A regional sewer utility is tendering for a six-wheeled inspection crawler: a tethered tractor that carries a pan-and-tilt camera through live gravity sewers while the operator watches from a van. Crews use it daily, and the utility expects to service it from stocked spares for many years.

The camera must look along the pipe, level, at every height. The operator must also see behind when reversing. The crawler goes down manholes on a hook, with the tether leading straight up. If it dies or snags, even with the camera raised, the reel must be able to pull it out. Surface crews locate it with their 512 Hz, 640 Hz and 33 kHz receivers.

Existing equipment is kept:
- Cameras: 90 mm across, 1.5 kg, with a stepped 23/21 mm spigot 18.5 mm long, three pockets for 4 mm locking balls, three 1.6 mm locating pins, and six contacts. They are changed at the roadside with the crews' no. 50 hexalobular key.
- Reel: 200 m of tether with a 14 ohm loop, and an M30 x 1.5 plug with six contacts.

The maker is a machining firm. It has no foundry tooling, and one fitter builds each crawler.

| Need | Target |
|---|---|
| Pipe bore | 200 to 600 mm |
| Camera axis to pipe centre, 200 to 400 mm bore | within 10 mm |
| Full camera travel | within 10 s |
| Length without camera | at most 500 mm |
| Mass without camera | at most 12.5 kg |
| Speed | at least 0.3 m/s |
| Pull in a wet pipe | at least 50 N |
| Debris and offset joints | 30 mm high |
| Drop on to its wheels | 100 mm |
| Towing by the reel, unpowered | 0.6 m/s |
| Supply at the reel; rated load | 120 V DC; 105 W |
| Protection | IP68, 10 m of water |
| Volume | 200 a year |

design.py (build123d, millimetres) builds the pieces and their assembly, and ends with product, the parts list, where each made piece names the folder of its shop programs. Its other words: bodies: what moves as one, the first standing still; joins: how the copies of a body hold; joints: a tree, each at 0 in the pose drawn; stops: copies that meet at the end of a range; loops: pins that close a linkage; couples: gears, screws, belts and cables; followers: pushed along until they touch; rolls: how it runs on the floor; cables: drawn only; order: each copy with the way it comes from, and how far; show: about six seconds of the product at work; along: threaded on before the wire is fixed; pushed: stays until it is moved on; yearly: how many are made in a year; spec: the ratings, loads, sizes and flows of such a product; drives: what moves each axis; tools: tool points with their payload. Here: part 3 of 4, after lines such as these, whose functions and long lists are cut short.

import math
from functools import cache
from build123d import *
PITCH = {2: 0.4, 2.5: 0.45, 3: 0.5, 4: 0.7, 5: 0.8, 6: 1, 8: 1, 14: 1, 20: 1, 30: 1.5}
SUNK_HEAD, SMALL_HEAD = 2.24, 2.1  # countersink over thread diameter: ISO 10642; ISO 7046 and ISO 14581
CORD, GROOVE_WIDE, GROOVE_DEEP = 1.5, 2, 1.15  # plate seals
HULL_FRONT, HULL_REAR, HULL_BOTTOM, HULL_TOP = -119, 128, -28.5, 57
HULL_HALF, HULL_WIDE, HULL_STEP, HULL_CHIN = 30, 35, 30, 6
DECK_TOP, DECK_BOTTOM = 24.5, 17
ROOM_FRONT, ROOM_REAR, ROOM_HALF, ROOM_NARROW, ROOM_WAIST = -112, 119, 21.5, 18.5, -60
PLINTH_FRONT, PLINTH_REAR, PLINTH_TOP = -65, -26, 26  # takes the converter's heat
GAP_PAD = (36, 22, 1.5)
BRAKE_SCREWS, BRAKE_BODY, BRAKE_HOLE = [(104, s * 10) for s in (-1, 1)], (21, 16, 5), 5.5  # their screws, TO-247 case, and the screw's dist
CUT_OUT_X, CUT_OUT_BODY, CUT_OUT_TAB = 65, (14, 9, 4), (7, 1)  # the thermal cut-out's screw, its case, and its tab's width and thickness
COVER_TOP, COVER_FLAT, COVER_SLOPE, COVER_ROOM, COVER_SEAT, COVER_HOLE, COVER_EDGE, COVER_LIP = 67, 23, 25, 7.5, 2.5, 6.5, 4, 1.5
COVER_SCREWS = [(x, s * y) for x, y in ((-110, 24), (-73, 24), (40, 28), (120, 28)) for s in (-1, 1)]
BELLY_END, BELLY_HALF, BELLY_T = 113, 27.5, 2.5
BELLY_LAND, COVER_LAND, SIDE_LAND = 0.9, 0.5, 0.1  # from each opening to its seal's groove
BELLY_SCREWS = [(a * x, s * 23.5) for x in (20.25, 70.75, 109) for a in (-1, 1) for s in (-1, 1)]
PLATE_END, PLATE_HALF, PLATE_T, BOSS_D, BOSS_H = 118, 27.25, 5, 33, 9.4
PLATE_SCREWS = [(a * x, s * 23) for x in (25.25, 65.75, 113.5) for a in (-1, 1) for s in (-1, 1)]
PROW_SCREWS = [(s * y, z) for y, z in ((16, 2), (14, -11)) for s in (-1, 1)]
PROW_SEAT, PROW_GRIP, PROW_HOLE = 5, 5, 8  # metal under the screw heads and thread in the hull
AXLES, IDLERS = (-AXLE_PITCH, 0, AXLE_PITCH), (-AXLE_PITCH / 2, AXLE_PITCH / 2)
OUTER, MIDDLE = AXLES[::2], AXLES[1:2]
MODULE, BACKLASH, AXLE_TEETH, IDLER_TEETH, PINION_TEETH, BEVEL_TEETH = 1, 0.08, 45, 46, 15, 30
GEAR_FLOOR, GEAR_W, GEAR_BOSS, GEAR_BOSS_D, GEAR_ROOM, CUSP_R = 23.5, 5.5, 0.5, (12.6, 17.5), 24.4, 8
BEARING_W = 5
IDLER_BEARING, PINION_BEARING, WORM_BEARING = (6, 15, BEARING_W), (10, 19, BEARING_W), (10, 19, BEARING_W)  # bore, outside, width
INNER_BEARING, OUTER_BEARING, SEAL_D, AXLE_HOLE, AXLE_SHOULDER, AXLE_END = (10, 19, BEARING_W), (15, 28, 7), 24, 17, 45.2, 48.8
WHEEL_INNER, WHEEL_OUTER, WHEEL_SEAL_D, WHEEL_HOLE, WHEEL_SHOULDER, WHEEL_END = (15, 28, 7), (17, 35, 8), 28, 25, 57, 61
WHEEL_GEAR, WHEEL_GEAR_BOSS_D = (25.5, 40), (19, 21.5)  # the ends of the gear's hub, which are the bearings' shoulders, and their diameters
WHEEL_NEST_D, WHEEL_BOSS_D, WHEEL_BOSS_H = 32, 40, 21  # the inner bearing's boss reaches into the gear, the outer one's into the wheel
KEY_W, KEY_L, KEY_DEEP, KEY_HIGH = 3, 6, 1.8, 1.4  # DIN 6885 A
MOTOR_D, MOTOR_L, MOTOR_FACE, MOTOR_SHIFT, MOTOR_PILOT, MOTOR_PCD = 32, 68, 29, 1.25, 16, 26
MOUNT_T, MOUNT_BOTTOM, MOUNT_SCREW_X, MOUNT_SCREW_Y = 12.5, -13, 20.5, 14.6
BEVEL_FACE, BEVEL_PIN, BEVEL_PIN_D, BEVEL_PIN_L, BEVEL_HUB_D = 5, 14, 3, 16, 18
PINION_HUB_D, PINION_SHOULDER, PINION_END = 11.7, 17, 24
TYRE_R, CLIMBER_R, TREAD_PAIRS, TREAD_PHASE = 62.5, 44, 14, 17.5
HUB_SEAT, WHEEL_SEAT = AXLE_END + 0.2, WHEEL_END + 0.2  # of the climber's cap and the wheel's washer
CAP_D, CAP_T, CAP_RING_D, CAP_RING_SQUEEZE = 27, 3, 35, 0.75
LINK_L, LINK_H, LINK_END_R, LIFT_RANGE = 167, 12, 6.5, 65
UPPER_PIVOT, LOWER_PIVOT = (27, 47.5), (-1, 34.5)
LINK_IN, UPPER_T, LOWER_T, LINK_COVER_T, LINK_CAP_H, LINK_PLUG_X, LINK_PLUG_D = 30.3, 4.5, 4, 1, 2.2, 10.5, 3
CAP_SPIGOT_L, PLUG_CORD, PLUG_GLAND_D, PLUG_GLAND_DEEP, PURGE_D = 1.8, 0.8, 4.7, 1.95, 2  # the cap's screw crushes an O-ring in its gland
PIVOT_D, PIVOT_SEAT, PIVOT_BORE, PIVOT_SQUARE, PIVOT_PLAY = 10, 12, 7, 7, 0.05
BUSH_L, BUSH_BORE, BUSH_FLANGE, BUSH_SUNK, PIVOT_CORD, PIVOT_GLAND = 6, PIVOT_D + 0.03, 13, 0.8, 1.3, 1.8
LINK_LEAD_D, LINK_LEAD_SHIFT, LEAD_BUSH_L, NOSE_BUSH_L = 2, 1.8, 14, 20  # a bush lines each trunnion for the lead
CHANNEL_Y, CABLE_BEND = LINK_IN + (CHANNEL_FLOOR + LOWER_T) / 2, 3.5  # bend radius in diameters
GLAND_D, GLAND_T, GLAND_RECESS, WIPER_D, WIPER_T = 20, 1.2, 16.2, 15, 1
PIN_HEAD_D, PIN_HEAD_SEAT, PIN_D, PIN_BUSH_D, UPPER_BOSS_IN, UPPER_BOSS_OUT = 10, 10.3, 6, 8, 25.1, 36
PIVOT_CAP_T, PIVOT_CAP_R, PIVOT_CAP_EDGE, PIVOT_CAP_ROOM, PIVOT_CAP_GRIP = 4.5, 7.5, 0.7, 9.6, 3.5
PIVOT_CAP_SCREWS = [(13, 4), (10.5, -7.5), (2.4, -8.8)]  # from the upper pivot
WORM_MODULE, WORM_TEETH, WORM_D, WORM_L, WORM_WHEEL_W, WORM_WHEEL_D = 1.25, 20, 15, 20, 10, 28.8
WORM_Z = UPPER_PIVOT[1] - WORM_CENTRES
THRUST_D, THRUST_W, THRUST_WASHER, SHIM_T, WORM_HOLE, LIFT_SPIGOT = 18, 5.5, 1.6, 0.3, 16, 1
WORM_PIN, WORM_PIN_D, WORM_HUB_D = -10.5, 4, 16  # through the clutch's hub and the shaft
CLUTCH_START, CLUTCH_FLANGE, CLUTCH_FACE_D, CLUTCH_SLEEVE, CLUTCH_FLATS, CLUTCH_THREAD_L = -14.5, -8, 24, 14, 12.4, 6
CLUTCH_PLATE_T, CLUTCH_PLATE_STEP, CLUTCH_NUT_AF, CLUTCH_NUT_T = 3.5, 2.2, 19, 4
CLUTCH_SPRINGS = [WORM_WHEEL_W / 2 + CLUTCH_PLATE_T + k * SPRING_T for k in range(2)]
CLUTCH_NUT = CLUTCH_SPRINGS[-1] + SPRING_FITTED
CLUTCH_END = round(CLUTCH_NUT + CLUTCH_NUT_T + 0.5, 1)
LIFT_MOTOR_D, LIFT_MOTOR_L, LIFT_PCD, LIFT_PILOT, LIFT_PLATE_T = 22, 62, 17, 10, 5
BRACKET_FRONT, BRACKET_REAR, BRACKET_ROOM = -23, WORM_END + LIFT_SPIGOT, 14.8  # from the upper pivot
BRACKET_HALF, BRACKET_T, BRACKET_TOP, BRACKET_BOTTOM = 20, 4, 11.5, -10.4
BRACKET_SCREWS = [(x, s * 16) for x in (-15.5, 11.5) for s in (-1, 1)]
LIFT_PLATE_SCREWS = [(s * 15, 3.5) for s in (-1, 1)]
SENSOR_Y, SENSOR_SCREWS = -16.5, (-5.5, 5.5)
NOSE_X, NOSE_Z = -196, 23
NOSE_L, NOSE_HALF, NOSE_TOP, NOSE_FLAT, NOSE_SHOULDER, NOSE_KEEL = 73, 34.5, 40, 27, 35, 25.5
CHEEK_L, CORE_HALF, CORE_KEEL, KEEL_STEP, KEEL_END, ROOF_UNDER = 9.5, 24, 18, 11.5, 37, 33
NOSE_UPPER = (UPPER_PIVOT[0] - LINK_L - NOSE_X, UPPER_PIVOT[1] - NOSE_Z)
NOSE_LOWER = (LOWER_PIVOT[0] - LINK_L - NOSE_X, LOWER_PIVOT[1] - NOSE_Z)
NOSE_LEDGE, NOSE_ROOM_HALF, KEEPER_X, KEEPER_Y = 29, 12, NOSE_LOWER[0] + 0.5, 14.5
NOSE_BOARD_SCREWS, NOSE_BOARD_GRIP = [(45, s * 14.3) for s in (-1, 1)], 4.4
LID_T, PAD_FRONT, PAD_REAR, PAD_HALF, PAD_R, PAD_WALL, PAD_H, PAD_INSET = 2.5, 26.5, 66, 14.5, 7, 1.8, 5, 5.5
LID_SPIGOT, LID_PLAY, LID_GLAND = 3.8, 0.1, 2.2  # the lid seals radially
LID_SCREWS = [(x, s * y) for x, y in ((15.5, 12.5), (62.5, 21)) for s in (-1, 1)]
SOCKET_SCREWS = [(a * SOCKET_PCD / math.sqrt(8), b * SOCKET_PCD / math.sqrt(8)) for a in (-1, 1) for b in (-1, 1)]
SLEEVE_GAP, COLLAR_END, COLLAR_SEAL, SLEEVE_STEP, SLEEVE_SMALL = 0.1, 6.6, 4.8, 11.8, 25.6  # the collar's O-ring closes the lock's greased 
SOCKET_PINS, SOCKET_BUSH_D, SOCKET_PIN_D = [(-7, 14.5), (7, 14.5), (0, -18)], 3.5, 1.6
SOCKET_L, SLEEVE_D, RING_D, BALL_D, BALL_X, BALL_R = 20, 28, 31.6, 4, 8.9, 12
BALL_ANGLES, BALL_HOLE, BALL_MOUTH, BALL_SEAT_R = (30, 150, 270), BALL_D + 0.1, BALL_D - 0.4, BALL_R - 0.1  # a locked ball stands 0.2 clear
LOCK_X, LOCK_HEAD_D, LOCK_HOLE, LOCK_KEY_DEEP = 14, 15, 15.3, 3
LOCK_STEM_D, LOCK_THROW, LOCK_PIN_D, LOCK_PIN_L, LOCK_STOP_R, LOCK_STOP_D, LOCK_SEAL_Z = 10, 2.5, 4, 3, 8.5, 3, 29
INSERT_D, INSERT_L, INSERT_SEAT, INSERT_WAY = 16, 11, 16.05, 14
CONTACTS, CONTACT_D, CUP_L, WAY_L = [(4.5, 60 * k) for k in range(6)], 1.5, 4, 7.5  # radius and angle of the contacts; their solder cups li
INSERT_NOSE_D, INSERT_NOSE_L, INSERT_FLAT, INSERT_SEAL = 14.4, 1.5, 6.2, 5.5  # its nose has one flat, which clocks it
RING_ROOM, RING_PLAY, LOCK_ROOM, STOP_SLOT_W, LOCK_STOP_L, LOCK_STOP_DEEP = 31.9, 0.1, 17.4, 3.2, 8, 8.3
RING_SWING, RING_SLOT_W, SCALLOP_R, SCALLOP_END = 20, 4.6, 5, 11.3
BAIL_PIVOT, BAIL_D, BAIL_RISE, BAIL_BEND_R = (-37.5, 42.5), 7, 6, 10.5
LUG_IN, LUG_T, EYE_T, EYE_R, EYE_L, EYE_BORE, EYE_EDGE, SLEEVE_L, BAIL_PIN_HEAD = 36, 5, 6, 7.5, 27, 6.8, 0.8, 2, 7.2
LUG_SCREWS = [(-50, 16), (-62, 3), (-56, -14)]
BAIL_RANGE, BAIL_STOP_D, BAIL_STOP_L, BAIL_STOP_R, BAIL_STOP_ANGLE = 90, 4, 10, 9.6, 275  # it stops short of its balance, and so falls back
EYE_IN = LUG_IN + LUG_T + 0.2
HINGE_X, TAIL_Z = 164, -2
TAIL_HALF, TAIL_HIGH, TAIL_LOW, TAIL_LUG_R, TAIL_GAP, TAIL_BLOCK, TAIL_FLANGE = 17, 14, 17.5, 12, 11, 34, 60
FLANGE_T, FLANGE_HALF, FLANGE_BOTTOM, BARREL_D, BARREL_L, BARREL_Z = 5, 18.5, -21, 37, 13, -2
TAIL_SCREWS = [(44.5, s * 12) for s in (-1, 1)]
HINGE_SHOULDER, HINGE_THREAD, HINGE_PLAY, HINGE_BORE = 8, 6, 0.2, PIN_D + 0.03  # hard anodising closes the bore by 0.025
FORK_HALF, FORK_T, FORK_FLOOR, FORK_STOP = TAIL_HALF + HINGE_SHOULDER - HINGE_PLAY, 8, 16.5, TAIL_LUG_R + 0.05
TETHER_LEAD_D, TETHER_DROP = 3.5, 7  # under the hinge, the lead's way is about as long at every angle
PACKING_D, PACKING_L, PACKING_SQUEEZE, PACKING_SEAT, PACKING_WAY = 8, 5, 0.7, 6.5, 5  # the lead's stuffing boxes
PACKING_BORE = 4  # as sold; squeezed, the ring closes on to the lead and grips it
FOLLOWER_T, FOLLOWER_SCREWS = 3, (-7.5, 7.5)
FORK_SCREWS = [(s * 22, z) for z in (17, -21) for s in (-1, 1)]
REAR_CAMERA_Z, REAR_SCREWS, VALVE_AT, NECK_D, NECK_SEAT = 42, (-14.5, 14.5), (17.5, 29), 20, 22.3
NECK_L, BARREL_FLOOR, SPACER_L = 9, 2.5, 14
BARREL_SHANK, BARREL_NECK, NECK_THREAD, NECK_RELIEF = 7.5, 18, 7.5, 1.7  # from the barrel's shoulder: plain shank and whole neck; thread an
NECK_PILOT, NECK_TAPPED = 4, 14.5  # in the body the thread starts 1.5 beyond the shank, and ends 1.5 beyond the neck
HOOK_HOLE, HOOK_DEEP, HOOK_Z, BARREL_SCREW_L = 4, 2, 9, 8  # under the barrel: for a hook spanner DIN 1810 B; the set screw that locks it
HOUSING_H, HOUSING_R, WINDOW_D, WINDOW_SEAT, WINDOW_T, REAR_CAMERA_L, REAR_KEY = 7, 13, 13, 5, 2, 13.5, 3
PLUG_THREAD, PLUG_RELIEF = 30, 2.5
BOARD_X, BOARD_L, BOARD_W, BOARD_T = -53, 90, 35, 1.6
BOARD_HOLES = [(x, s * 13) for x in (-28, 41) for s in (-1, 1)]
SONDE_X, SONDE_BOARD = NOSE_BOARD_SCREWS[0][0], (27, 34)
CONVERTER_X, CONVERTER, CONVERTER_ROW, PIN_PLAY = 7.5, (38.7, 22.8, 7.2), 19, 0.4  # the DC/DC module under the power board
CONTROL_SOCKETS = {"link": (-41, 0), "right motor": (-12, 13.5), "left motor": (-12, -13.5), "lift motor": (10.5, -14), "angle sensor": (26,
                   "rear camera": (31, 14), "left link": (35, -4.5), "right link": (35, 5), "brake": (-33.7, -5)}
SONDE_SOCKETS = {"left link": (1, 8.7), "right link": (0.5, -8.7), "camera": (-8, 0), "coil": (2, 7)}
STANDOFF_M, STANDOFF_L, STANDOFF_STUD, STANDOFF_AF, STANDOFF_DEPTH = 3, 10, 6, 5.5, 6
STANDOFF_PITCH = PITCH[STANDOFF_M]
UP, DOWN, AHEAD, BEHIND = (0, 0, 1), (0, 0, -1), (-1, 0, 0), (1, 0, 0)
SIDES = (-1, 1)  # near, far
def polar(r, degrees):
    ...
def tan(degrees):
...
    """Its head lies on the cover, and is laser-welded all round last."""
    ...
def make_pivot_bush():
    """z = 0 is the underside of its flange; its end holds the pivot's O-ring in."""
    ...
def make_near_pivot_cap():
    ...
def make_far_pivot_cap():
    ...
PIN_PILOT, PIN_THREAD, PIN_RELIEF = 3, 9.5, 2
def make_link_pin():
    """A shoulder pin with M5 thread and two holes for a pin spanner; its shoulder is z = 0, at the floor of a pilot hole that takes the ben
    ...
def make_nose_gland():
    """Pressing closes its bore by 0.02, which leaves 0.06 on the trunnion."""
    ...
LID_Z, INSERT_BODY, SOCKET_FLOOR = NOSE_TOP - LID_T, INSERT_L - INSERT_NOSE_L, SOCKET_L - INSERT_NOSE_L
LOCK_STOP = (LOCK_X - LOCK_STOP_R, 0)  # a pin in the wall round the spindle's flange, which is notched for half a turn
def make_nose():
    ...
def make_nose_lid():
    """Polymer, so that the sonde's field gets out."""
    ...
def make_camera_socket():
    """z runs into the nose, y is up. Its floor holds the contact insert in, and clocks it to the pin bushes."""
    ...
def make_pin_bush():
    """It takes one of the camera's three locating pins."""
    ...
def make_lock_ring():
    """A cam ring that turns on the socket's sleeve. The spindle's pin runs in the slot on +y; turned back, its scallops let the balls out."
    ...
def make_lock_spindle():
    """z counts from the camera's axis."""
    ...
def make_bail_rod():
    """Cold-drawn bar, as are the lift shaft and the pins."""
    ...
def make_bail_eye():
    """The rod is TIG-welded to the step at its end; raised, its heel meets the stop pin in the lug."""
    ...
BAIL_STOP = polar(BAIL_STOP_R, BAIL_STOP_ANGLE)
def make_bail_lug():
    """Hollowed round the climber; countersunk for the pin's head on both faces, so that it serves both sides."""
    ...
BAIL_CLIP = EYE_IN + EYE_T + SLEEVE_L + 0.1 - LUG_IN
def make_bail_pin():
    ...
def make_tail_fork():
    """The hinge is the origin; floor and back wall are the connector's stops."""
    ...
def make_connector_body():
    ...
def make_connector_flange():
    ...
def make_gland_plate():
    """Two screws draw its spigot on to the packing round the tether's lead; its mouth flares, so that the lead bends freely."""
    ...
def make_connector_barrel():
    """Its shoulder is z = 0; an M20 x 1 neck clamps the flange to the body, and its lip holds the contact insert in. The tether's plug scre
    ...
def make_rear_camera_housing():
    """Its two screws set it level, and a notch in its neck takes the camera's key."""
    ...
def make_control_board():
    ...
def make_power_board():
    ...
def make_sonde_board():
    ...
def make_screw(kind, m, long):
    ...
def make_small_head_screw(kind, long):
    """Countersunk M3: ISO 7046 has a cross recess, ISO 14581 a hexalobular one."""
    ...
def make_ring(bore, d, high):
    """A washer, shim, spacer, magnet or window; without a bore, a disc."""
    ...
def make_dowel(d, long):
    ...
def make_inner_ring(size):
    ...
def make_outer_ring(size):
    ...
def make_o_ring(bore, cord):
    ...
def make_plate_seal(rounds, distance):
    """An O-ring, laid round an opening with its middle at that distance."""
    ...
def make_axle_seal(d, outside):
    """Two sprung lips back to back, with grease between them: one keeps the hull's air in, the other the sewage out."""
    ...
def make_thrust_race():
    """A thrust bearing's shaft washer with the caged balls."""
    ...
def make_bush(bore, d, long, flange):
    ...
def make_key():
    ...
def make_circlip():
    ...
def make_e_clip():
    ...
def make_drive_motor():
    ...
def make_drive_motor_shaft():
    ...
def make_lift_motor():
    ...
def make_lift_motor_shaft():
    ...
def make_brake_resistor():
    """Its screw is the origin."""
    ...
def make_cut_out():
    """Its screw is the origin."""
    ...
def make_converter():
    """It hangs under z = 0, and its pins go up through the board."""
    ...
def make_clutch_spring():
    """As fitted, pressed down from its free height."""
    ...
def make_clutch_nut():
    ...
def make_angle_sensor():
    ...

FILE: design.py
def make_contact_insert():
    """Its mating face is z = 0."""
    with BuildPart() as insert:
        groove = key_groove(INSERT_D / 2, GROOVE_DEEP, -INSERT_SEAL - GROOVE_WIDE / 2, -INSERT_SEAL + GROOVE_WIDE / 2)
        revolve(half_section((0, -INSERT_L), (INSERT_D, -INSERT_L), *groove, (INSERT_D, -INSERT_NOSE_L), (0, -INSERT_NOSE_L)), Axis.Z)
        pad(insert_nose(), -INSERT_NOSE_L, 0)
        for contact in CONTACTS:
            pad(disc(CONTACT_D, *polar(*contact)), -INSERT_L - CUP_L, 4)
        pad(belt(oblong(-1, 1, 5.5, 7)), 0, 4)  # key
    return insert.part


def make_sonde_coil():
    with BuildPart() as coil:
        revolve(half_section((0, -12), (5, -12), (5, -10), (8, -10), (8, 10), (5, 10), (5, 12), (0, 12)), Axis.Z)
    return coil.part


def make_rear_camera():
    with BuildPart() as camera:
        revolve(half_section((0, -REAR_CAMERA_L), (16, -REAR_CAMERA_L), (16, 0), (14, 0), (14, -1.5), (7, -1.5), (7, -0.3), (0, -0.3)), Axis.Z)
        pad(belt(oblong(0.05 - REAR_KEY / 2, REAR_KEY / 2 - 0.05, 7, 9.5)), -REAR_CAMERA_L, 3 - REAR_CAMERA_L)  # key
    return camera.part


def hexagon(across):
    return outline(*[polar(across / math.sqrt(3), 60 * k) for k in range(6)])


def make_fill_valve():
    with BuildPart() as valve:
        revolve(half_section((3, -5), (8, -5), (8, 0), (7.7, 0), (7.7, 7), (9.5, 7), (9.5, 15), (8, 16), (0, 16), (0, 2), (3, 2)), Axis.Z)
        pad(hexagon(10) - disc(3), 0, 4)
    return valve.part


def make_hinge_screw():
    tip = -HINGE_SHOULDER - HINGE_THREAD
    with BuildPart() as screw:
        revolve(half_section((0, tip), (4, tip), (5, tip + 0.5), (5, -HINGE_SHOULDER), (PIN_D - 0.04, -HINGE_SHOULDER), (PIN_D - 0.04, 0), (10, 0), (10, 4), (9, 4.5), (0, 4.5)), Axis.Z)
        pocket(hexagon(3), 2, 4.5)
    return screw.part


def make_gap_pad():
    with BuildPart() as rubber:
        Box(*GAP_PAD, align=(Align.CENTER, Align.CENTER, Align.MIN))
    return rubber.part


def make_standoff():
    up, down = (Align.CENTER, Align.CENTER, Align.MIN), (Align.CENTER, Align.CENTER, Align.MAX)
    with BuildPart() as standoff:
        Cylinder(0.59 * STANDOFF_AF, STANDOFF_L, align=up)
        chamfer(standoff.edges().filter_by(GeomType.CIRCLE), 0.08 * STANDOFF_AF)  # turned ends, which cut the hexagon's corners
        with BuildSketch():
            RegularPolygon(STANDOFF_AF / 2, 6, major_radius=False, rotation=30)
        extrude(amount=STANDOFF_L, mode=Mode.INTERSECT)
        with Locations((0, 0, STANDOFF_L)):
            Cylinder(STANDOFF_M / 2, STANDOFF_DEPTH, align=down, mode=Mode.SUBTRACT)  # female thread, at its major diameter
        Cylinder(STANDOFF_M / 2 - 0.65 * STANDOFF_PITCH, 1.5 * STANDOFF_PITCH, align=down)  # undercut
        with Locations((0, 0, -1.5 * STANDOFF_PITCH)):
            Cylinder(STANDOFF_M / 2, STANDOFF_STUD - 1.5 * STANDOFF_PITCH, align=down)  # stud
        chamfer(standoff.edges().group_by(Axis.Z)[0], 0.6 * STANDOFF_PITCH)
    return standoff.part


# Places
BASE = Pos(0, 0, TYRE_R)
NOSE = BASE * Pos(NOSE_X, 0, NOSE_Z)
LIFT = BASE * Pos(UPPER_PIVOT[0], 0, WORM_Z)
TAIL = BASE * Pos(HINGE_X, 0, TAIL_Z)
ALONG, AGAINST = Plane.YZ.location, Plane(Vector(), (0, -1, 0), AHEAD).location  # z toward the tail or the nose, y up
ACROSS = BASE * Plane((UPPER_PIVOT[0], 0, UPPER_PIVOT[1]), DOWN, (0, 1, 0)).location
UPPER_NOSE, LOWER_NOSE = ((x - LINK_L, z) for x, z in (UPPER_PIVOT, LOWER_PIVOT))
FLIP = Rot(180, 0, 0)
POWER_Z = DECK_TOP + STANDOFF_L
CONTROL_Z = POWER_Z + BOARD_T + STANDOFF_L
CONTROL_TOP = CONTROL_Z + BOARD_T


def at(point, way=UP, frame=BASE):
    return frame * Plane(point, z_dir=way).location


def side(s, x, z, out=0):
    """On the near or far side, z outward and x along the crawler."""
    return BASE * Pos(x, s * out, z) * Rot(-90 * s, 0, 0)


def flat(s, x, z, out, thick):
    """A flat piece that lies the same way round on both sides."""
    return side(-1, x, z, out if s < 0 else -out - thick)


def train(s, x=0, out=0, spin=0):
    """In a gear train, z outward; the far train is the near one turned end for end."""
    return BASE * Rot(0, 0, 90 + 90 * s) * Pos(x, -out, 0) * Rot(90, 0, 0) * Rot(0, 0, spin)


def axles(out=0, xs=AXLES):
    return [train(s, x, out, 180 / AXLE_TEETH if x else 0) for s in SIDES for x in xs]


def idlers(out):
    return [train(s, x, out, 180 / IDLER_TEETH if x > 0 else 0) for s in SIDES for x in IDLERS]


def pivots(out):
    return [side(s, *pivot, out) for pivot in (UPPER_PIVOT, LOWER_PIVOT) for s in SIDES]


def copies(piece, places):
    return [place * piece for place in places]


KEYS = [p * Pos(bore / 2 - KEY_DEEP, 0, 0) * Rot(0, 90, 0) for xs, bore, hub in ((OUTER, WHEEL_INNER[0], WHEEL_GEAR), (MIDDLE, INNER_BEARING[0], (GEAR_FLOOR, HULL_HALF)))
        for p in axles(sum(hub) / 2, xs)]
MOTORS = [train(s, MOTOR_FACE, MOTOR_SHIFT) * Rot(0, -90, 0) * Rot(0, 0, 180) for s in SIDES]
PINIONS = [train(s, 0, MOTOR_SHIFT) * Rot(0, 90, 0) for s in SIDES]
WORM = LIFT * Plane(Vector(), UP, BEHIND).location
LIFT_MOTOR = LIFT * Pos(BRACKET_REAR + LIFT_PLATE_T, 0, 0) * AGAINST
WORM_ENDS = [end * Pos(0, 0, WORM_L / 2) for end in (WORM * FLIP, WORM)]
WORM_BEARINGS = [end * Pos(0, 0, THRUST_W + SHIM_T) for end in WORM_ENDS]
PINION_BEARINGS = [pinion * Pos(0, 0, PINION_SHOULDER) for pinion in PINIONS]
BARREL = TAIL * Pos(TAIL_FLANGE + FLANGE_T, 0, BARREL_Z) * ALONG
INSERTS = [NOSE * Pos(SOCKET_FLOOR, 0, 0) * AGAINST, BARREL * Pos(0, 0, BARREL_FLOOR)]
GLANDS = [BASE * Pos(HULL_REAR, 0, TAIL_Z - TETHER_DROP) * ALONG, TAIL * Pos(TAIL_BLOCK, 0, -TETHER_DROP) * AGAINST]
REAR_CAMERA = BASE * Pos(HULL_REAR, 0, REAR_CAMERA_Z) * ALONG
LOCK = NOSE * Pos(LOCK_X, 0, 0)
BRAKES, CUT_OUT = [BASE * Pos(x, y, HULL_TOP) * FLIP for x, y in BRAKE_SCREWS], BASE * Pos(CUT_OUT_X, 0, HULL_TOP) * FLIP
SQUEEZE = GROOVE_DEEP - CORD / 2
BUSH_SEAT = HULL_HALF - BUSH_SUNK

if __name__ == "__main__":
    assembly = Compound(children=[
        BASE * make_hull(),  # Hull-1
        at((0, 0, HULL_TOP)) * make_top_cover(),  # Top cover-1
        at((0, 0, HULL_TOP + SQUEEZE)) * make_plate_seal(ROOM, COVER_LAND + GROOVE_WIDE / 2),  # Cover seal-1
        *copies(make_screw("ISO4762", 3, 6), [at((x, y, HULL_TOP + COVER_SEAT)) for x, y in COVER_SCREWS]),  # Cover screw
        at((0, 0, HULL_BOTTOM)) * make_belly_plate(),  # Belly plate-1
        at((0, 0, HULL_BOTTOM + BELLY_T + SQUEEZE)) * make_plate_seal(BAY, BELLY_LAND + GROOVE_WIDE / 2),  # Belly seal-1
        *copies(make_screw("ISO10642", 3, 8), [at((x, y, HULL_BOTTOM), DOWN) for x, y in BELLY_SCREWS]),  # Belly screw
        *copies(make_side_plate(), [train(s, 0, HULL_HALF) for s in SIDES]),  # Side plate
        *copies(make_plate_seal(GEAR_CASE, SIDE_LAND + GROOVE_WIDE / 2), [train(s, 0, HULL_HALF + SQUEEZE) for s in SIDES]),  # Side seal
        *copies(make_screw("ISO10642", 3, 10), [side(s, x, z, HULL_HALF + PLATE_T) for s in SIDES for x, z in PLATE_SCREWS]),  # Side screw
        at((HULL_FRONT, 0, 0)) * make_prow(),  # Prow-1
        *copies(make_screw("ISO4762", 4, 10), [at((HULL_FRONT - PROW_SEAT, y, z), AHEAD) for y, z in PROW_SCREWS]),  # Prow screw
        *copies(make_axle(), axles(xs=OUTER)),  # Axle
        *copies(make_drive_axle(), axles(xs=MIDDLE)),  # Drive axle
        *copies(make_key(), KEYS),  # Key
        *copies(make_axle_gear(), axles(GEAR_FLOOR, OUTER)),  # Axle gear
        *copies(make_inner_ring(WHEEL_INNER), axles(WHEEL_GEAR[0] - WHEEL_INNER[2], OUTER)),  # Hull bearing inner
        *copies(make_outer_ring(WHEEL_INNER), axles(WHEEL_GEAR[0] - WHEEL_INNER[2], OUTER)),  # Hull bearing outer
        *copies(make_inner_ring(WHEEL_OUTER), axles(WHEEL_GEAR[1], OUTER)),  # Plate bearing inner
        *copies(make_outer_ring(WHEEL_OUTER), axles(WHEEL_GEAR[1], OUTER)),  # Plate bearing outer
        *copies(make_axle_seal(WHEEL_OUTER[0], WHEEL_SEAL_D), [p * FLIP for p in axles(HULL_HALF + PLATE_T + WHEEL_BOSS_H, OUTER)]),  # Axle seal
        *copies(make_drive_gear(), axles(GEAR_FLOOR, MIDDLE)),  # Drive gear
        *copies(make_inner_ring(INNER_BEARING), axles(GEAR_FLOOR - BEARING_W, MIDDLE)),  # Middle hull bearing inner
        *copies(make_outer_ring(INNER_BEARING), axles(GEAR_FLOOR - BEARING_W, MIDDLE)),  # Middle hull bearing outer
        *copies(make_inner_ring(OUTER_BEARING), axles(HULL_HALF, MIDDLE)),  # Middle plate bearing inner
        *copies(make_outer_ring(OUTER_BEARING), axles(HULL_HALF, MIDDLE)),  # Middle plate bearing outer
        *copies(make_axle_seal(OUTER_BEARING[0], SEAL_D), [p * FLIP for p in axles(HULL_HALF + PLATE_T + BOSS_H, MIDDLE)]),  # Middle axle seal
        *copies(make_idler_pin(), idlers(GEAR_FLOOR)),  # Idler pin
        *copies(make_idler(), idlers(GEAR_FLOOR + GEAR_BOSS)),  # Idler
        *copies(make_inner_ring(IDLER_BEARING), idlers(GEAR_FLOOR + 1)),  # Idler bearing inner
        *copies(make_outer_ring(IDLER_BEARING), idlers(GEAR_FLOOR + 1)),  # Idler bearing outer
        *copies(make_ring(6.05, 8, 0.3), idlers(GEAR_FLOOR + 1 + BEARING_W)),  # Idler shim
        *copies(make_bevel_wheel(), axles(MOTOR_SHIFT, MIDDLE)),  # Bevel wheel
        *copies(make_dowel(BEVEL_PIN_D, BEVEL_PIN_L), [p * Pos(0, BEVEL_PIN_L / 2, 0) * Rot(90, 0, 0) for p in axles(BEVEL_PIN, MIDDLE)]),  # Bevel pin
        *copies(make_bevel_pinion(), PINIONS),  # Bevel pinion
        *copies(make_inner_ring(PINION_BEARING), PINION_BEARINGS),  # Pinion bearing inner
        *copies(make_outer_ring(PINION_BEARING), PINION_BEARINGS),  # Pinion bearing outer
        *copies(make_motor_mount(), [BASE * Rot(0, 0, 90 + 90 * s) for s in SIDES]),  # Motor mount
        *copies(make_drive_motor(), MOTORS),  # Drive motor
        *copies(make_drive_motor_shaft(), MOTORS),  # Drive motor shaft
        *copies(make_screw("ISO7380", 3, 16), [p * Pos(x, y, MOUNT_T) for p in MOTORS for x, y in MOTOR_SCREWS]),  # Motor screw
        *copies(make_screw("ISO4762", 3, 35), [at((-a * MOUNT_SCREW_X, s * MOUNT_SCREW_Y, MOUNT_BOTTOM), DOWN) for a in SIDES for s in SIDES]),  # Mount screw
        *copies(make_wheel_hub(), axles(xs=OUTER)),  # Wheel hub
        *copies(make_tyre(), axles(xs=OUTER)),  # Tyre
        *copies(make_ring(6.4, 18, 1.6), axles(WHEEL_SEAT, OUTER)),  # Wheel washer
        *copies(make_screw("ISO4762", 6, 12), axles(WHEEL_SEAT + 1.6, OUTER)),  # Wheel screw
        *copies(make_climber_hub(), axles(xs=MIDDLE)),  # Climber hub
        *copies(make_climber_tyre(), axles(xs=MIDDLE)),  # Climber tyre
        *copies(make_cap_ring(), axles(HUB_SEAT, MIDDLE)),  # Cap ring
        *copies(make_wheel_cap(), axles(HUB_SEAT, MIDDLE)),  # Wheel cap
        *copies(make_screw("ISO10642", 6, 12), axles(HUB_SEAT + CAP_T, MIDDLE)),  # Cap screw
        LIFT * make_lift_bracket(),  # Lift bracket-1
        *copies(make_screw("ISO4762", 3, 10), [at((x, y, BRACKET_FOOT + BRACKET_T), UP, LIFT) for x, y in BRACKET_SCREWS]),  # Bracket screw
        LIFT * Pos(BRACKET_REAR, 0, 0) * ALONG * make_lift_motor_plate(),  # Lift motor plate-1
        *copies(make_screw("ISO4762", 3, 10), [at((BRACKET_REAR + LIFT_PLATE_T, y, z), BEHIND, LIFT) for y, z in LIFT_PLATE_SCREWS]),  # Lift plate screw
        LIFT_MOTOR * make_lift_motor(),  # Lift motor-1
        LIFT_MOTOR * Rot(0, 0, 90) * make_lift_motor_shaft(),  # Lift motor shaft-1
        *copies(make_screw("ISO10642", 2, 8), [LIFT_MOTOR * Pos(x, y, LIFT_PLATE_T) for x, y in LIFT_MOTOR_SCREWS]),  # Lift motor screw
        WORM * make_worm(),  # Worm-1
        *copies(make_thrust_race(), WORM_ENDS),  # Thrust bearing inner
        *copies(make_ring(WORM_BEARING[0] + 0.2, THRUST_D, THRUST_WASHER), [end * Pos(0, 0, THRUST_W - THRUST_WASHER) for end in WORM_ENDS]),  # Thrust bearing outer
        *copies(make_ring(WORM_HOLE, WORM_BEARING[1] - 0.1, SHIM_T), [end * Pos(0, 0, THRUST_W) for end in WORM_ENDS]),  # Worm shim
        *copies(make_inner_ring(WORM_BEARING), WORM_BEARINGS),  # Worm bearing inner
        *copies(make_outer_ring(WORM_BEARING), WORM_BEARINGS),  # Worm bearing outer
        ACROSS * make_worm_wheel(),  # Worm wheel-1
        ACROSS * make_clutch_hub(),  # Clutch hub-1
        ACROSS * Pos(0, 0, WORM_WHEEL_W / 2) * make_clutch_plate(),  # Clutch plate-1
        *copies(make_clutch_spring(), [ACROSS * Pos(0, 0, z) for z in CLUTCH_SPRINGS]),  # Clutch spring
        ACROSS * Pos(0, 0, CLUTCH_NUT) * make_clutch_nut(),  # Clutch nut-1
        at((-8, 0, WORM_PIN), BEHIND, ACROSS) * make_dowel(WORM_PIN_D, WORM_HUB_D),  # Worm wheel pin-1
        ACROSS * make_lift_shaft(),  # Lift shaft-1

        ACROSS * Pos(0, 0, SENSOR_Y - 2) * make_ring(PIVOT_D + 0.05, 15, 4),  # Angle magnet-1
        at((0, SENSOR_Y, BRACKET_FOOT + BRACKET_T), UP, LIFT) * make_angle_sensor(),  # Angle sensor-1
        *copies(make_screw("ISO4762", 2, 5), [at((x, SENSOR_Y, BRACKET_FOOT + BRACKET_T + 2), UP, LIFT) for x in SENSOR_SCREWS]),  # Sensor screw
        *copies(make_pivot_bush(), pivots(BUSH_SEAT)),  # Pivot bush
        *copies(make_o_ring(PIVOT_D, PIVOT_CORD), [*pivots(BUSH_SEAT + 1 - BUSH_L - PIVOT_GLAND / 2), *[side(s, *LOWER_NOSE, CORE_HALF + 1 - BUSH_L - PIVOT_GLAND / 2) for s in SIDES]]),  # Pivot seal
        *copies(make_upper_link(), pivots(0)[:2]),  # Upper link
        *copies(make_ring(4.3, 9, 0.8), pivots(LINK_IN + UPPER_T)[:2]),  # Link washer
        *copies(make_screw("ISO7380", 4, 8), pivots(LINK_IN + UPPER_T + 0.8)[:2]),  # Link screw
        side(-1, *UPPER_PIVOT, HULL_WIDE) * make_near_pivot_cap(),  # Near pivot cap-1
        side(1, *UPPER_PIVOT, HULL_WIDE) * make_far_pivot_cap(),  # Far pivot cap-1
        *copies(make_screw("ISO10642", 2.5, 8), [side(s, UPPER_PIVOT[0] + x, UPPER_PIVOT[1] + z, HULL_WIDE + PIVOT_CAP_T) for s in SIDES for x, z in PIVOT_CAP_SCREWS]),  # Pivot cap screw
        *copies(make_bush(PIN_D, PIN_BUSH_D, 8, 12), [side(s, *UPPER_NOSE, UPPER_BOSS_IN) * FLIP for s in SIDES]),  # Link bush
        *copies(make_link_pin(), [side(s, *UPPER_NOSE, CORE_HALF - PIN_PILOT) for s in SIDES]),  # Link pin
        *copies(make_lower_link(), pivots(0)[2:]),  # Lower link
        *copies(make_ring(PIVOT_BORE - 1, PIVOT_BORE, LEAD_BUSH_L), pivots(HULL_TRUNNION - 0.5)[2:]),  # Lead bush
        *copies(make_ring(PIVOT_BORE - 1, PIVOT_BORE, NOSE_BUSH_L), [side(s, *LOWER_NOSE, NOSE_TRUNNION - 0.5) for s in SIDES]),  # Nose lead bush
        *copies(make_link_cover(), pivots(LINK_IN + LOWER_T)[2:]),  # Link cover
        *copies(make_link_cap(), [side(s, *LOWER_NOSE, LOWER_FACE) for s in SIDES]),  # Link cap
        *copies(make_o_ring(3, PLUG_CORD), [side(s, *LOWER_NOSE, LOWER_FACE + LINK_CAP_H - PLUG_GLAND_DEEP + PLUG_CORD / 2) for s in SIDES]),  # Plug seal
        *copies(make_small_head_screw("ISO14581", 4), [side(s, *LOWER_NOSE, LOWER_FACE + LINK_CAP_H) for s in SIDES]),  # Link plug
        *copies(make_cover_plug(), [side(s, LOWER_NOSE[0] + LINK_PLUG_X, LOWER_NOSE[1], LOWER_FACE) for s in SIDES]),  # Cover plug
        *copies(make_circlip(), [flat(s, *LOWER_PIVOT, ROOM_HALF - 1.15, 1) for s in SIDES]),  # Link circlip
        *copies(make_nose_gland(), [side(s, *LOWER_NOSE, CORE_HALF) for s in SIDES]),  # Nose gland
        *copies(make_ring(PIVOT_D + 0.2, GLAND_RECESS - 0.2, 0.5), [side(s, *LOWER_NOSE, CORE_HALF + GLAND_T - 0.5) for s in SIDES]),  # Thrust washer
        *copies(make_ring(2 * LINK_END_R - 0.3, WIPER_D, WIPER_T), [side(s, *LOWER_NOSE, LINK_COLLAR) for s in SIDES]),  # Link wiper
        NOSE * make_nose(),  # Nose-1
        *copies(make_screw("ISO4026", 3, 12), [at((KEEPER_X, s * KEEPER_Y, NOSE_LOWER[1] + 16.4), UP, NOSE) for s in SIDES]),  # Trunnion keeper
        at((0, 0, LID_Z), UP, NOSE) * make_nose_lid(),  # Nose lid-1
        at((0, 0, LID_Z - LID_GLAND / 2), UP, NOSE) * make_plate_seal(NOSE_ROOM, GROOVE_DEEP / 2 - LID_PLAY),  # Lid seal-1
        *copies(make_small_head_screw("ISO14581", 8), [at((x, y, NOSE_TOP), UP, NOSE) for x, y in LID_SCREWS]),  # Lid screw
        NOSE * Pos(COLLAR_SEAL, 0, 0) * ALONG * make_o_ring(29, CORD),  # Socket seal-1
        NOSE * ALONG * make_camera_socket(),  # Camera socket-1
        *copies(make_small_head_screw("ISO7046", 8), [at((0, y, z), AHEAD, NOSE) for y, z in SOCKET_SCREWS]),  # Socket screw
        *copies(make_pin_bush(), [at((0, y, z), BEHIND, NOSE) for y, z in SOCKET_PINS]),  # Pin bush
        *copies(Sphere(BALL_D / 2), [NOSE * Pos(BALL_X, *polar(BALL_R, angle)) for angle in BALL_ANGLES]),  # Lock ball
        NOSE * ALONG * Rot(0, 0, RING_SWING / 2) * make_lock_ring(),  # Lock ring-1
        LOCK * make_lock_spindle(),  # Lock spindle-1
        LOCK * Pos(0, 0, LOCK_SEAL_Z) * make_o_ring(7.5, CORD),  # Lock seal-1
        NOSE * Pos(*LOCK_STOP, LID_Z - LOCK_STOP_DEEP) * make_dowel(LOCK_STOP_D, LOCK_STOP_L),  # Lock stop-1
        *copies(make_contact_insert(), INSERTS),  # Contact insert
        *copies(make_o_ring(13.5, CORD), [insert * Pos(0, 0, -INSERT_SEAL) for insert in INSERTS]),  # Insert seal
        INSERTS[1] * Pos(0, 0, -INSERT_L - SPACER_L) * make_ring(INSERT_D - 2, INSERT_D, SPACER_L),  # Insert spacer-1
        at((SONDE_X, 0, NOSE_TOP + PAD_H - 6), BEHIND, NOSE) * make_sonde_coil(),  # Sonde coil-1
        NOSE * Pos(SONDE_X, 0, NOSE_LEDGE + BOARD_T) * FLIP * make_sonde_board(),  # Sonde board-1
        *copies(make_screw("ISO4762", 2, 6), [at((x, y, NOSE_LEDGE + BOARD_T), UP, NOSE) for x, y in NOSE_BOARD_SCREWS]),  # Sonde board screw
        BASE * make_bail_rod(),  # Bail rod-1
        *copies(make_bail_eye(), [flat(s, *BAIL_PIVOT, EYE_IN, EYE_T) for s in SIDES]),  # Bail eye
        *copies(make_bail_lug(), [flat(s, *BAIL_PIVOT, LUG_IN, LUG_T) for s in SIDES]),  # Bail lug
        *copies(make_bail_pin(), [side(s, *BAIL_PIVOT, LUG_IN) for s in SIDES]),  # Bail pin
        *copies(make_dowel(BAIL_STOP_D, BAIL_STOP_L), [side(s, BAIL_PIVOT[0] + BAIL_STOP[0], BAIL_PIVOT[1] + BAIL_STOP[1], LUG_IN) for s in SIDES]),  # Bail stop
        *copies(make_ring(PIN_D + 0.2, 11, SLEEVE_L), [side(s, *BAIL_PIVOT, EYE_IN + EYE_T + 0.05) for s in SIDES]),  # Bail spacer
        *copies(make_e_clip(), [flat(s, *BAIL_PIVOT, LUG_IN + BAIL_CLIP + 0.05, 0.7) for s in SIDES]),  # Bail clip
        *copies(make_screw("ISO7380", 3, 8), [side(s, x, z, LUG_IN + LUG_T) for s in SIDES for x, z in LUG_SCREWS]),  # Lug screw
        TAIL * make_tail_fork(),  # Tail fork-1
        *copies(make_screw("ISO4762", 4, 14), [at((HULL_REAR + FORK_T, y, TAIL_Z + z), BEHIND) for y, z in FORK_SCREWS]),  # Fork screw
        *copies(make_hinge_screw(), [side(s, HINGE_X, TAIL_Z, FORK_HALF + HINGE_PLAY) for s in SIDES]),  # Hinge screw
        TAIL * make_connector_body(),  # Connector body-1
        *copies(make_screw("ISO10642", 3, 6), [at((x, y, TAIL_HIGH), UP, TAIL) for x, y in TAIL_SCREWS]),  # Connector screw
        TAIL * Pos(TAIL_FLANGE, 0, 0) * ALONG * make_connector_flange(),  # Connector flange-1
        BARREL * make_connector_barrel(),  # Connector barrel-1
        at((0, -NECK_D / 2 - BARREL_SCREW_L, -FLANGE_T / 2), (0, -1, 0), BARREL) * make_screw("ISO4026", 3, BARREL_SCREW_L),  # Barrel screw-1
        *copies(make_o_ring(NECK_D, CORD), [BARREL * Pos(0, 0, -FLANGE_T - 1), REAR_CAMERA * Pos(0, 0, -1)]),  # Neck seal
        *copies(make_ring(PACKING_BORE, PACKING_D, PACKING_L), [gland * Pos(0, 0, -PACKING_SEAT) for gland in GLANDS]),  # Gland packing
        *copies(make_gland_plate(), GLANDS),  # Gland plate
        *copies(make_screw("ISO4762", 3, 8), [gland * Pos(y, 0, FOLLOWER_T) for gland in GLANDS for y in FOLLOWER_SCREWS]),  # Gland screw
        REAR_CAMERA * make_rear_camera_housing(),  # Rear camera housing-1
        *copies(make_screw("ISO4762", 3, 12), [REAR_CAMERA * Pos(y, 0, HOUSING_H) for y in REAR_SCREWS]),  # Rear camera screw
        REAR_CAMERA * Pos(0, 0, WINDOW_SEAT - WINDOW_T) * make_ring(0, 15.8, WINDOW_T),  # Rear window-1
        REAR_CAMERA * Pos(0, 0, WINDOW_SEAT - WINDOW_T) * make_rear_camera(),  # Rear camera-1
        at((HULL_REAR, *VALVE_AT), BEHIND) * make_fill_valve(),  # Fill valve-1
        *copies(make_standoff(), [at((BOARD_X + x, y, z)) for z in (DECK_TOP, POWER_Z + BOARD_T) for x, y in BOARD_HOLES]),  # Standoff
        at((BOARD_X + CONVERTER_X, 0, PLINTH_TOP)) * make_gap_pad(),  # Gap pad-1
        at((BOARD_X + CONVERTER_X, 0, POWER_Z)) * make_converter(),  # Converter-1
        *copies(make_brake_resistor(), BRAKES),  # Brake resistor
        *copies(make_screw("ISO4762", 3, 10), [brake * Pos(0, 0, BRAKE_BODY[2]) for brake in BRAKES]),  # Brake screw
        CUT_OUT * make_cut_out(),  # Cut-out-1
        CUT_OUT * Pos(0, 0, CUT_OUT_TAB[1]) * make_screw("ISO4762", 3, 6),  # Cut-out screw-1
        at((BOARD_X, 0, POWER_Z)) * make_power_board(),  # Power board-1
        at((BOARD_X, 0, CONTROL_Z)) * make_control_board(),  # Control board-1
        *copies(make_screw("ISO4762", 3, 6), [at((BOARD_X + x, y, CONTROL_TOP)) for x, y in BOARD_HOLES]),  # Board screw
    ])


# The product
STAINLESS, ALUMINIUM, GEAR_STEEL = "stainless steel 316", "aluminium 6061-T6", "case-hardening steel 16MnCr5"
HARD_STAINLESS, ALLOY_STEEL, BRONZE, PVC, ACETAL, RUBBER = "stainless steel 420", "alloy steel 42CrMo4", "phosphor bronze", "PVC", "acetal (POM)", "rubber NBR"
BLACK, GRAPHITE, BRIGHT = "#242426 paint", "#3a3a3c paint", "stainless steel"
BLACK_ANODISED, GRAPHITE_ANODISED = "#242426 anodised aluminium", "#3a3a3c anodised aluminium"


def made(name, material, finish, **more):
    return {name: {"folder": name.lower().replace(" ", "_"), "material": material, "finish": finish, **more}}


def unit(name, material, finish, grams, **more):
    return {"bought": name, "material": material, "finish": finish, "grams": grams, **more}


def thread(male, d, start, end):
    return {"male": male, "d": d, "pitch": PITCH[d], "from": list(start), "to": list(end)}


def n(piece, *numbers):
    return [f"{piece}-{k}" for k in numbers]


def first(piece, count, start=1):
    return n(piece, *range(start, start + count))


def point(x, y, z):
    return [x, y, z + TYRE_R]


def hinge(name, on, moves, x, y, z, axis=(0, 1, 0), **more):
    return {"name": name, "type": "hinge", "on": on, "moves": moves, "at": point(x, y, z), "axis": list(axis), **more}


def put(names, way, travel=40):
    return {"put": [names] if isinstance(names, str) else names, "from": list(way), "travel": travel}


def group(name, start, *steps):
    return {"group": name, "steps": [{"put": [start] if isinstance(start, str) else start}, *steps]}


def lead(d, *legs, finish="black rubber"):
    """A cable by its corners, each leg (body, corner, ...); it rounds them off."""
    stops = [(body, Vector(point(*place))) for body, *places in legs for place in places]
    ways = [(b - a).normalized() for (_, a), (_, b) in zip(stops, stops[1:])]
    through = [(*stops[0], ways[0])]
    for (body, corner), before, after in zip(stops[1:], ways, ways[1:]):
        reach = CABLE_BEND * d * tan(before.get_angle(after) / 2)
        through += [(body, corner - before * reach, before), (body, corner + after * reach, after)][:1 + (reach > 0.01)]
    through.append((*stops[-1], ways[-1]))
    return {"d": d, "finish": finish, "through": [[body, *[[round(v, 2) for v in vector] for vector in vectors]] for body, *vectors in through]}


def to_control(socket, high):
    """The last two corners of a lead that comes along under the cover and down through its plug into the control board."""
    x, y = CONTROL_SOCKETS[socket]
    return (BOARD_X + x, y, high), (BOARD_X + x, y, CONTROL_TOP + 1)


def over_plug(plug, d):
    """The lowest run from which a lead can bend down into an upright plug."""
    return CONTROL_TOP + plug + CABLE_BEND * d


def to_sonde(socket, low):
    x, y = SONDE_SOCKETS[socket]
    return (NOSE_X + SONDE_X + x, -y, NOSE_Z + low), (NOSE_X + SONDE_X + x, -y, NOSE_Z + NOSE_LEDGE - 1)


def bearing(name, k):
    return [f"{name} inner-{k}", f"{name} outer-{k}"]


def hardened_pin(d, long, grams):
    return unit(f"hardened dowel pin ISO 8734 {d} x {long}", "bearing steel 100Cr6", "steel", grams)


def small_head_screw(kind, long, grams):
    recess = {"ISO 7046": "cross recess", "ISO 14581": "hexalobular recess"}[kind]
    return unit(f"countersunk screw {kind} M3 x {long}, {recess}, A4", STAINLESS, BRIGHT, grams, threads=[thread(True, 3, (0, 0, (1 - SMALL_HEAD) * 3 / 2), (0, 0, -long))])


def ring_seal(size):
    return unit(f"O-ring {size}, NBR 70", "rubber NBR", "black rubber", 1)


DRIVE_MOTOR = "brushless planetary gear motor 32 mm, 24 V 30 W, 51:1, 110 rpm, 1.6 N m, Hall sensors, ribbon lead, shaft 6 with two flats"
LIFT_GEAR_MOTOR = "brushless planetary gear motor 22 mm, 24 V 12 W, 333:1, 35 rpm, 0.9 N m, Hall sensors, ribbon lead, shaft 6 with a tongue"
THRUST_BEARING = "thrust ball bearing F10-18M, 10 x 18 x 5.5, C0 3.4 kN"
WHEEL_BEARING = "deep groove ball bearing 16003, 17 x 35 x 8, C0 3.25 kN"

pieces = {
    **made("Hull", STAINLESS, BLACK),
    **made("Top cover", ALUMINIUM, GRAPHITE_ANODISED), **made("Belly plate", STAINLESS, BLACK), **made("Side plate", STAINLESS, BLACK), **made("Prow", ALUMINIUM, BLACK_ANODISED),
    **made("Axle", HARD_STAINLESS, BRIGHT), **made("Drive axle", HARD_STAINLESS, BRIGHT), **made("Axle gear", GEAR_STEEL, "steel"), **made("Drive gear", GEAR_STEEL, "steel"),
    **made("Idler", GEAR_STEEL, "steel"), **made("Idler pin", STAINLESS, BRIGHT), **made("Motor mount", ALUMINIUM, "aluminium"),
    **made("Wheel hub", ALUMINIUM, "aluminium"), **made("Tyre", RUBBER, "black rubber"), **made("Climber hub", ALUMINIUM, "aluminium"),
    **made("Climber tyre", RUBBER, "black rubber"), **made("Wheel cap", STAINLESS, BRIGHT), **made("Cap ring", RUBBER, "black rubber"),
    **made("Lift bracket", ALUMINIUM, "aluminium"), **made("Lift motor plate", ALUMINIUM, "aluminium"), **made("Worm", GEAR_STEEL, "steel"),
    **made("Clutch hub", ALLOY_STEEL, "steel", threads=[thread(True, CLUTCH_SLEEVE, (0, 0, CLUTCH_END), (0, 0, CLUTCH_END - CLUTCH_THREAD_L))]), **made("Clutch plate", ALLOY_STEEL, "steel"),
    **made("Lift shaft", STAINLESS, BRIGHT), **made("Pivot bush", BRONZE, "bronze"), **made("Upper link", STAINLESS, BLACK),
    **made("Lower link", STAINLESS, BLACK), **made("Link cover", STAINLESS, BLACK), **made("Link cap", STAINLESS, BLACK), **made("Cover plug", STAINLESS, BRIGHT),
    **made("Near pivot cap", ALUMINIUM, BLACK_ANODISED), **made("Far pivot cap", ALUMINIUM, BLACK_ANODISED),
    **made("Link pin", STAINLESS, BRIGHT, threads=[thread(True, 5, (0, 0, -PIN_RELIEF), (0, 0, -PIN_THREAD))]), **made("Nose gland", BRONZE, "nickel"),
    **made("Nose", ALUMINIUM, GRAPHITE_ANODISED, threads=[thread(False, 5, *[(NOSE_UPPER[0], s * (CORE_HALF - PIN_PILOT - deep), NOSE_UPPER[1]) for deep in (0, PIN_THREAD + 1.3)]) for s in SIDES]),
    **made("Nose lid", PVC, "#3a3a3c plastic"), **made("Camera socket", ALUMINIUM, BLACK_ANODISED), **made("Pin bush", STAINLESS, BRIGHT),
    **made("Lock ring", HARD_STAINLESS, BRIGHT), **made("Lock spindle", STAINLESS, BRIGHT),
    **made("Bail rod", STAINLESS, BRIGHT), **made("Bail eye", STAINLESS, BRIGHT), **made("Bail lug", STAINLESS, BLACK), **made("Bail pin", STAINLESS, BRIGHT),
    **made("Tail fork", ALUMINIUM, BLACK_ANODISED), **made("Connector flange", STAINLESS, BRIGHT), **made("Gland plate", ACETAL, "black plastic"),
    **made("Connector body", ALUMINIUM, GRAPHITE_ANODISED, threads=[thread(False, NECK_D, (TAIL_FLANGE - NECK_PILOT, 0, BARREL_Z), (TAIL_FLANGE - NECK_TAPPED, 0, BARREL_Z))]),
    **made("Connector barrel", STAINLESS, GRAPHITE, threads=[thread(True, NECK_D, (0, 0, NECK_THREAD - BARREL_NECK), (0, 0, -BARREL_NECK)),
                                                             thread(False, PLUG_THREAD, (0, 0, BARREL_L), (0, 0, BARREL_FLOOR + PLUG_RELIEF))]),
    **made("Rear camera housing", STAINLESS, BRIGHT),
    **made("Power board", "FR4", "green plastic"), **made("Control board", "FR4", "green plastic"), **made("Sonde board", "FR4", "green plastic"),
    **{name: {"bought": size, "material": STAINLESS, "finish": BRIGHT} for name, size in {
        "Cover screw": "ISO4762 M3x6", "Belly screw": "ISO10642 M3x8", "Side screw": "ISO10642 M3x10", "Prow screw": "ISO4762 M4x10", "Brake screw": "ISO4762 M3x10",
        "Motor screw": "ISO7380 M3x16", "Mount screw": "ISO4762 M3x35", "Wheel screw": "ISO4762 M6x12", "Cap screw": "ISO10642 M6x12", "Bracket screw": "ISO4762 M3x10",
        "Lift plate screw": "ISO4762 M3x10", "Lift motor screw": "ISO10642 M2x8", "Sensor screw": "ISO4762 M2x5", "Link screw": "ISO7380 M4x8", "Link washer": "ISO7089 M4",
        "Pivot cap screw": "ISO10642 M2.5x8", "Trunnion keeper": "ISO4026 M3x12", "Barrel screw": "ISO4026 M3x8", "Cut-out screw": "ISO4762 M3x6",
        "Sonde board screw": "ISO4762 M2x6", "Lug screw": "ISO7380 M3x8", "Fork screw": "ISO4762 M4x14", "Board screw": "ISO4762 M3x6", "Gland screw": "ISO4762 M3x8",
        "Rear camera screw": "ISO4762 M3x12", "Connector screw": "ISO10642 M3x6", "Bail stop": "ISO2338 4x10", "Lock stop": "ISO2338 3x8", "Bail clip": "DIN6799 5"}.items()},
    "Link plug": small_head_screw("ISO 14581", 4, 0.3), "Lid screw": small_head_screw("ISO 14581", 8, 0.5), "Socket screw": small_head_screw("ISO 7046", 8, 0.5),
    "Lock ball": {"bought": "BALL 4", "material": HARD_STAINLESS, "finish": BRIGHT},
    **{f"{name} {ring}": {"bought": f"BEARING {size}"} for ring in ("inner", "outer")
       for name, size in (("Hull bearing", 6902), ("Middle hull bearing", 6800), ("Middle plate bearing", 6902), ("Idler bearing", 696), ("Pinion bearing", 6800), ("Worm bearing", 6800))},
    "Plate bearing inner": unit(WHEEL_BEARING, "bearing steel 100Cr6", "steel", 10), "Plate bearing outer": unit(WHEEL_BEARING, "bearing steel 100Cr6", "steel", 22),
    "Thrust bearing inner": unit(THRUST_BEARING, "bearing steel 100Cr6", "steel", 3.3), "Thrust bearing outer": unit(THRUST_BEARING, "bearing steel 100Cr6", "steel", 2.1),
    "Bevel pin": hardened_pin(BEVEL_PIN_D, BEVEL_PIN_L, 0.9), "Worm wheel pin": hardened_pin(WORM_PIN_D, WORM_HUB_D, 1.6),
    "Pivot seal": {"bought": "ORING 10x1.3"}, "Lock seal": {"bought": "ORING 7.5x1.5"}, "Neck seal": {"bought": "ORING 20x1.5"}, "Socket seal": {"bought": "ORING 29x1.5"},
    "Insert seal": {"bought": "ORING 13.5x1.5"}, "Plug seal": {"bought": "ORING 3x0.8"},
    "Cover seal": ring_seal("170 x 1.5"), "Belly seal": ring_seal("159 x 1.5"), "Side seal": ring_seal("178 x 1.5"), "Lid seal": ring_seal("40 x 1.5"),
    "Axle seal": unit("double rotary shaft seal 17 x 28 x 7, type DC with two sprung lips, NBR", "rubber NBR", "black rubber", 5),
    "Middle axle seal": unit("double rotary shaft seal 15 x 24 x 7, type DC with two sprung lips, NBR", "rubber NBR", "black rubber", 4),

    "Link wiper": unit("flat rubber ring 12.7 x 15 x 1, NBR, as a grit wiper", "rubber NBR", "black rubber", 0.06),
    "Clutch spring": unit("disc spring DIN 2093 A 28, 28 x 14.2 x 1.5, free height 2.15, fitted at 1.67 and 2.8 kN", "spring steel 51CrV4", "blackened spring steel", 5.39),
    "Clutch nut": unit("thin hexagon nut M14 x 1, 19 across flats, 4 high, steel", "steel C45", "zinc steel", 5, threads=[thread(False, CLUTCH_SLEEVE, (0, 0, 0), (0, 0, CLUTCH_NUT_T))]),
    "Key": unit("parallel key DIN6885 A 3 x 3 x 6, steel C45", "steel C45", "bright steel", 0.4),
    "Idler shim": unit("precision shim 6 x 8 x 0.3, steel", "spring steel", "steel", 0.05),
    "Wheel washer": unit("large washer ISO7093 M6, 18 x 1.6, A4", STAINLESS, BRIGHT, 2.8),
    "Bail spacer": unit("spacer ring 6.2 x 11 x 2, polyamide", "PA6", "dark grey plastic", 0.15),
    "Thrust washer": unit("thrust washer 10 x 16 x 0.5, plastic", "PA6", "black plastic", 0.1),
    "Worm shim": unit("precision shim 16 x 18.9 x 0.3, steel", "spring steel", "steel", 0.2),
    "Insert spacer": unit("polyamide tube 14 x 16, cut to 14", "PA6", "white plastic", 0.75),
    "Lead bush": unit(f"PTFE tube 6 x 7, cut to {LEAD_BUSH_L}, as a cable bush", "PTFE", "white plastic", 0.31),
    "Nose lead bush": unit(f"PTFE tube 6 x 7, cut to {NOSE_BUSH_L}, as a cable bush", "PTFE", "white plastic", 0.45),
    "Gap pad": unit("thermal gap pad 36 x 22 x 1.5, very soft, self-adhesive, 3 W/mK", "silicone", "grey rubber", 3.5),
    "Link bush": unit("flanged plain bush 6 x 8 x 8, flange 12, plastic", "PA6", "dark grey plastic", 0.35),
    "Link circlip": unit("shaft circlip DIN 471 10 x 1, groove 9.6 x 1.1", "spring steel", "blackened spring steel", 0.4),
    "Hinge screw": unit("precision shoulder screw 6 x 8, thread M5 x 6, A4", STAINLESS, BRIGHT, 5, threads=[thread(True, 5, (0, 0, -HINGE_SHOULDER), (0, 0, -HINGE_SHOULDER - HINGE_THREAD))]),
    "Bevel wheel": unit("straight bevel gear, module 1, 30 teeth, bore 10, cross-drilled, case-hardened", GEAR_STEEL, "steel", 21),
    "Bevel pinion": unit("straight bevel gear, module 1, 15 teeth, ground hub 10, bore 6 with two flats, case-hardened", GEAR_STEEL, "steel", 7.6),
    "Worm wheel": unit("throated worm wheel, module 1.25, 20 teeth, for a right-hand single-start worm of 15, bore 14, without hub, CuAl10Ni5Fe4", "bronze", "bronze", 27),
    "Drive motor": unit(DRIVE_MOTOR, "steel", "steel", 290, threads=[thread(False, 3, (x, y, 0), (x, y, -4.5)) for x, y in MOTOR_SCREWS]),
    "Drive motor shaft": unit(DRIVE_MOTOR, "steel C45", "steel", 5),
    "Lift motor": unit(LIFT_GEAR_MOTOR, "steel", "steel", 125, threads=[thread(False, 2, (x, y, 0), (x, y, -4.5)) for x, y in LIFT_MOTOR_SCREWS]),
    "Lift motor shaft": unit(LIFT_GEAR_MOTOR, "steel C45", "steel", 4),
    "Brake resistor": unit("thick-film power resistor 5 ohm, 100 W, TO-247", "PBT-GF30", "black plastic", 4),
    "Cut-out": unit("bimetal thermal cut-out with a screw tab, opens at 45 C, resets itself, 48 V DC 5 A", "aluminium", "aluminium", 2),
    "Converter": unit("DC/DC converter module, 43 to 154 V in, 24 V 240 W out, 38.7 x 22.8 x 7.2, through-hole", "epoxy", "black plastic", 24),
    "Angle magnet": unit("ring magnet 15 x 10 x 4, magnetised across", "neodymium", "nickel", 3),
    "Angle sensor": unit("off-axis Hall angle sensor, 3.3 V", "PBT-GF30", "black plastic", 1),
    "Contact insert": unit("sealed contact insert 16 mm with a flat and an O-ring groove, 6 gold pins with solder cups, 250 V 5 A", "PBT-GF30", "black plastic", 5),
    "Sonde coil": unit("sonde coil 10 mH on a ferrite rod 8 x 24, 512 Hz to 33 kHz, with a two-core lead", "copper", "copper", 7),
    "Rear camera": unit("camera module 16 mm with a key, 1080p, with LED ring, 12 V 1.5 W", "PC", "black plastic", 6),
    "Rear window": unit("sapphire window 15.8 x 2", "glass", "clear", 1.6),
    "Gland packing": unit("sealing ring for cable glands 4 x 8 x 5, NBR", "rubber NBR", "black rubber", 0.23),
    "Fill valve": unit("tank valve M8 x 1 with O-ring and cap", "brass", "nickel", 9, threads=[thread(True, 8, (0, 0, 0), (0, 0, -5))]),
    "Standoff": unit("male-female hexagon standoff M3 x 10 + 6, 5.5 across flats, brass", "brass", "brass", 2.2,
                     threads=[thread(True, 3, (0, 0, -0.75), (0, 0, -STANDOFF_STUD)), thread(False, 3, (0, 0, STANDOFF_L), (0, 0, STANDOFF_L - STANDOFF_DEPTH))]),
}

# Every screw and the barrel's neck go in with sealing threadlocker, which also keeps steel from aluminium; gears, worm, clutch and camera lock are packed with grease.
# The resistors and the cut-out lie on thermal paste.
bodies, joints, couples, joins = {"frame": ["Hull-1"]}, [], [], []
order = [{"put": ["Hull-1"]}]
wheel_steps = []
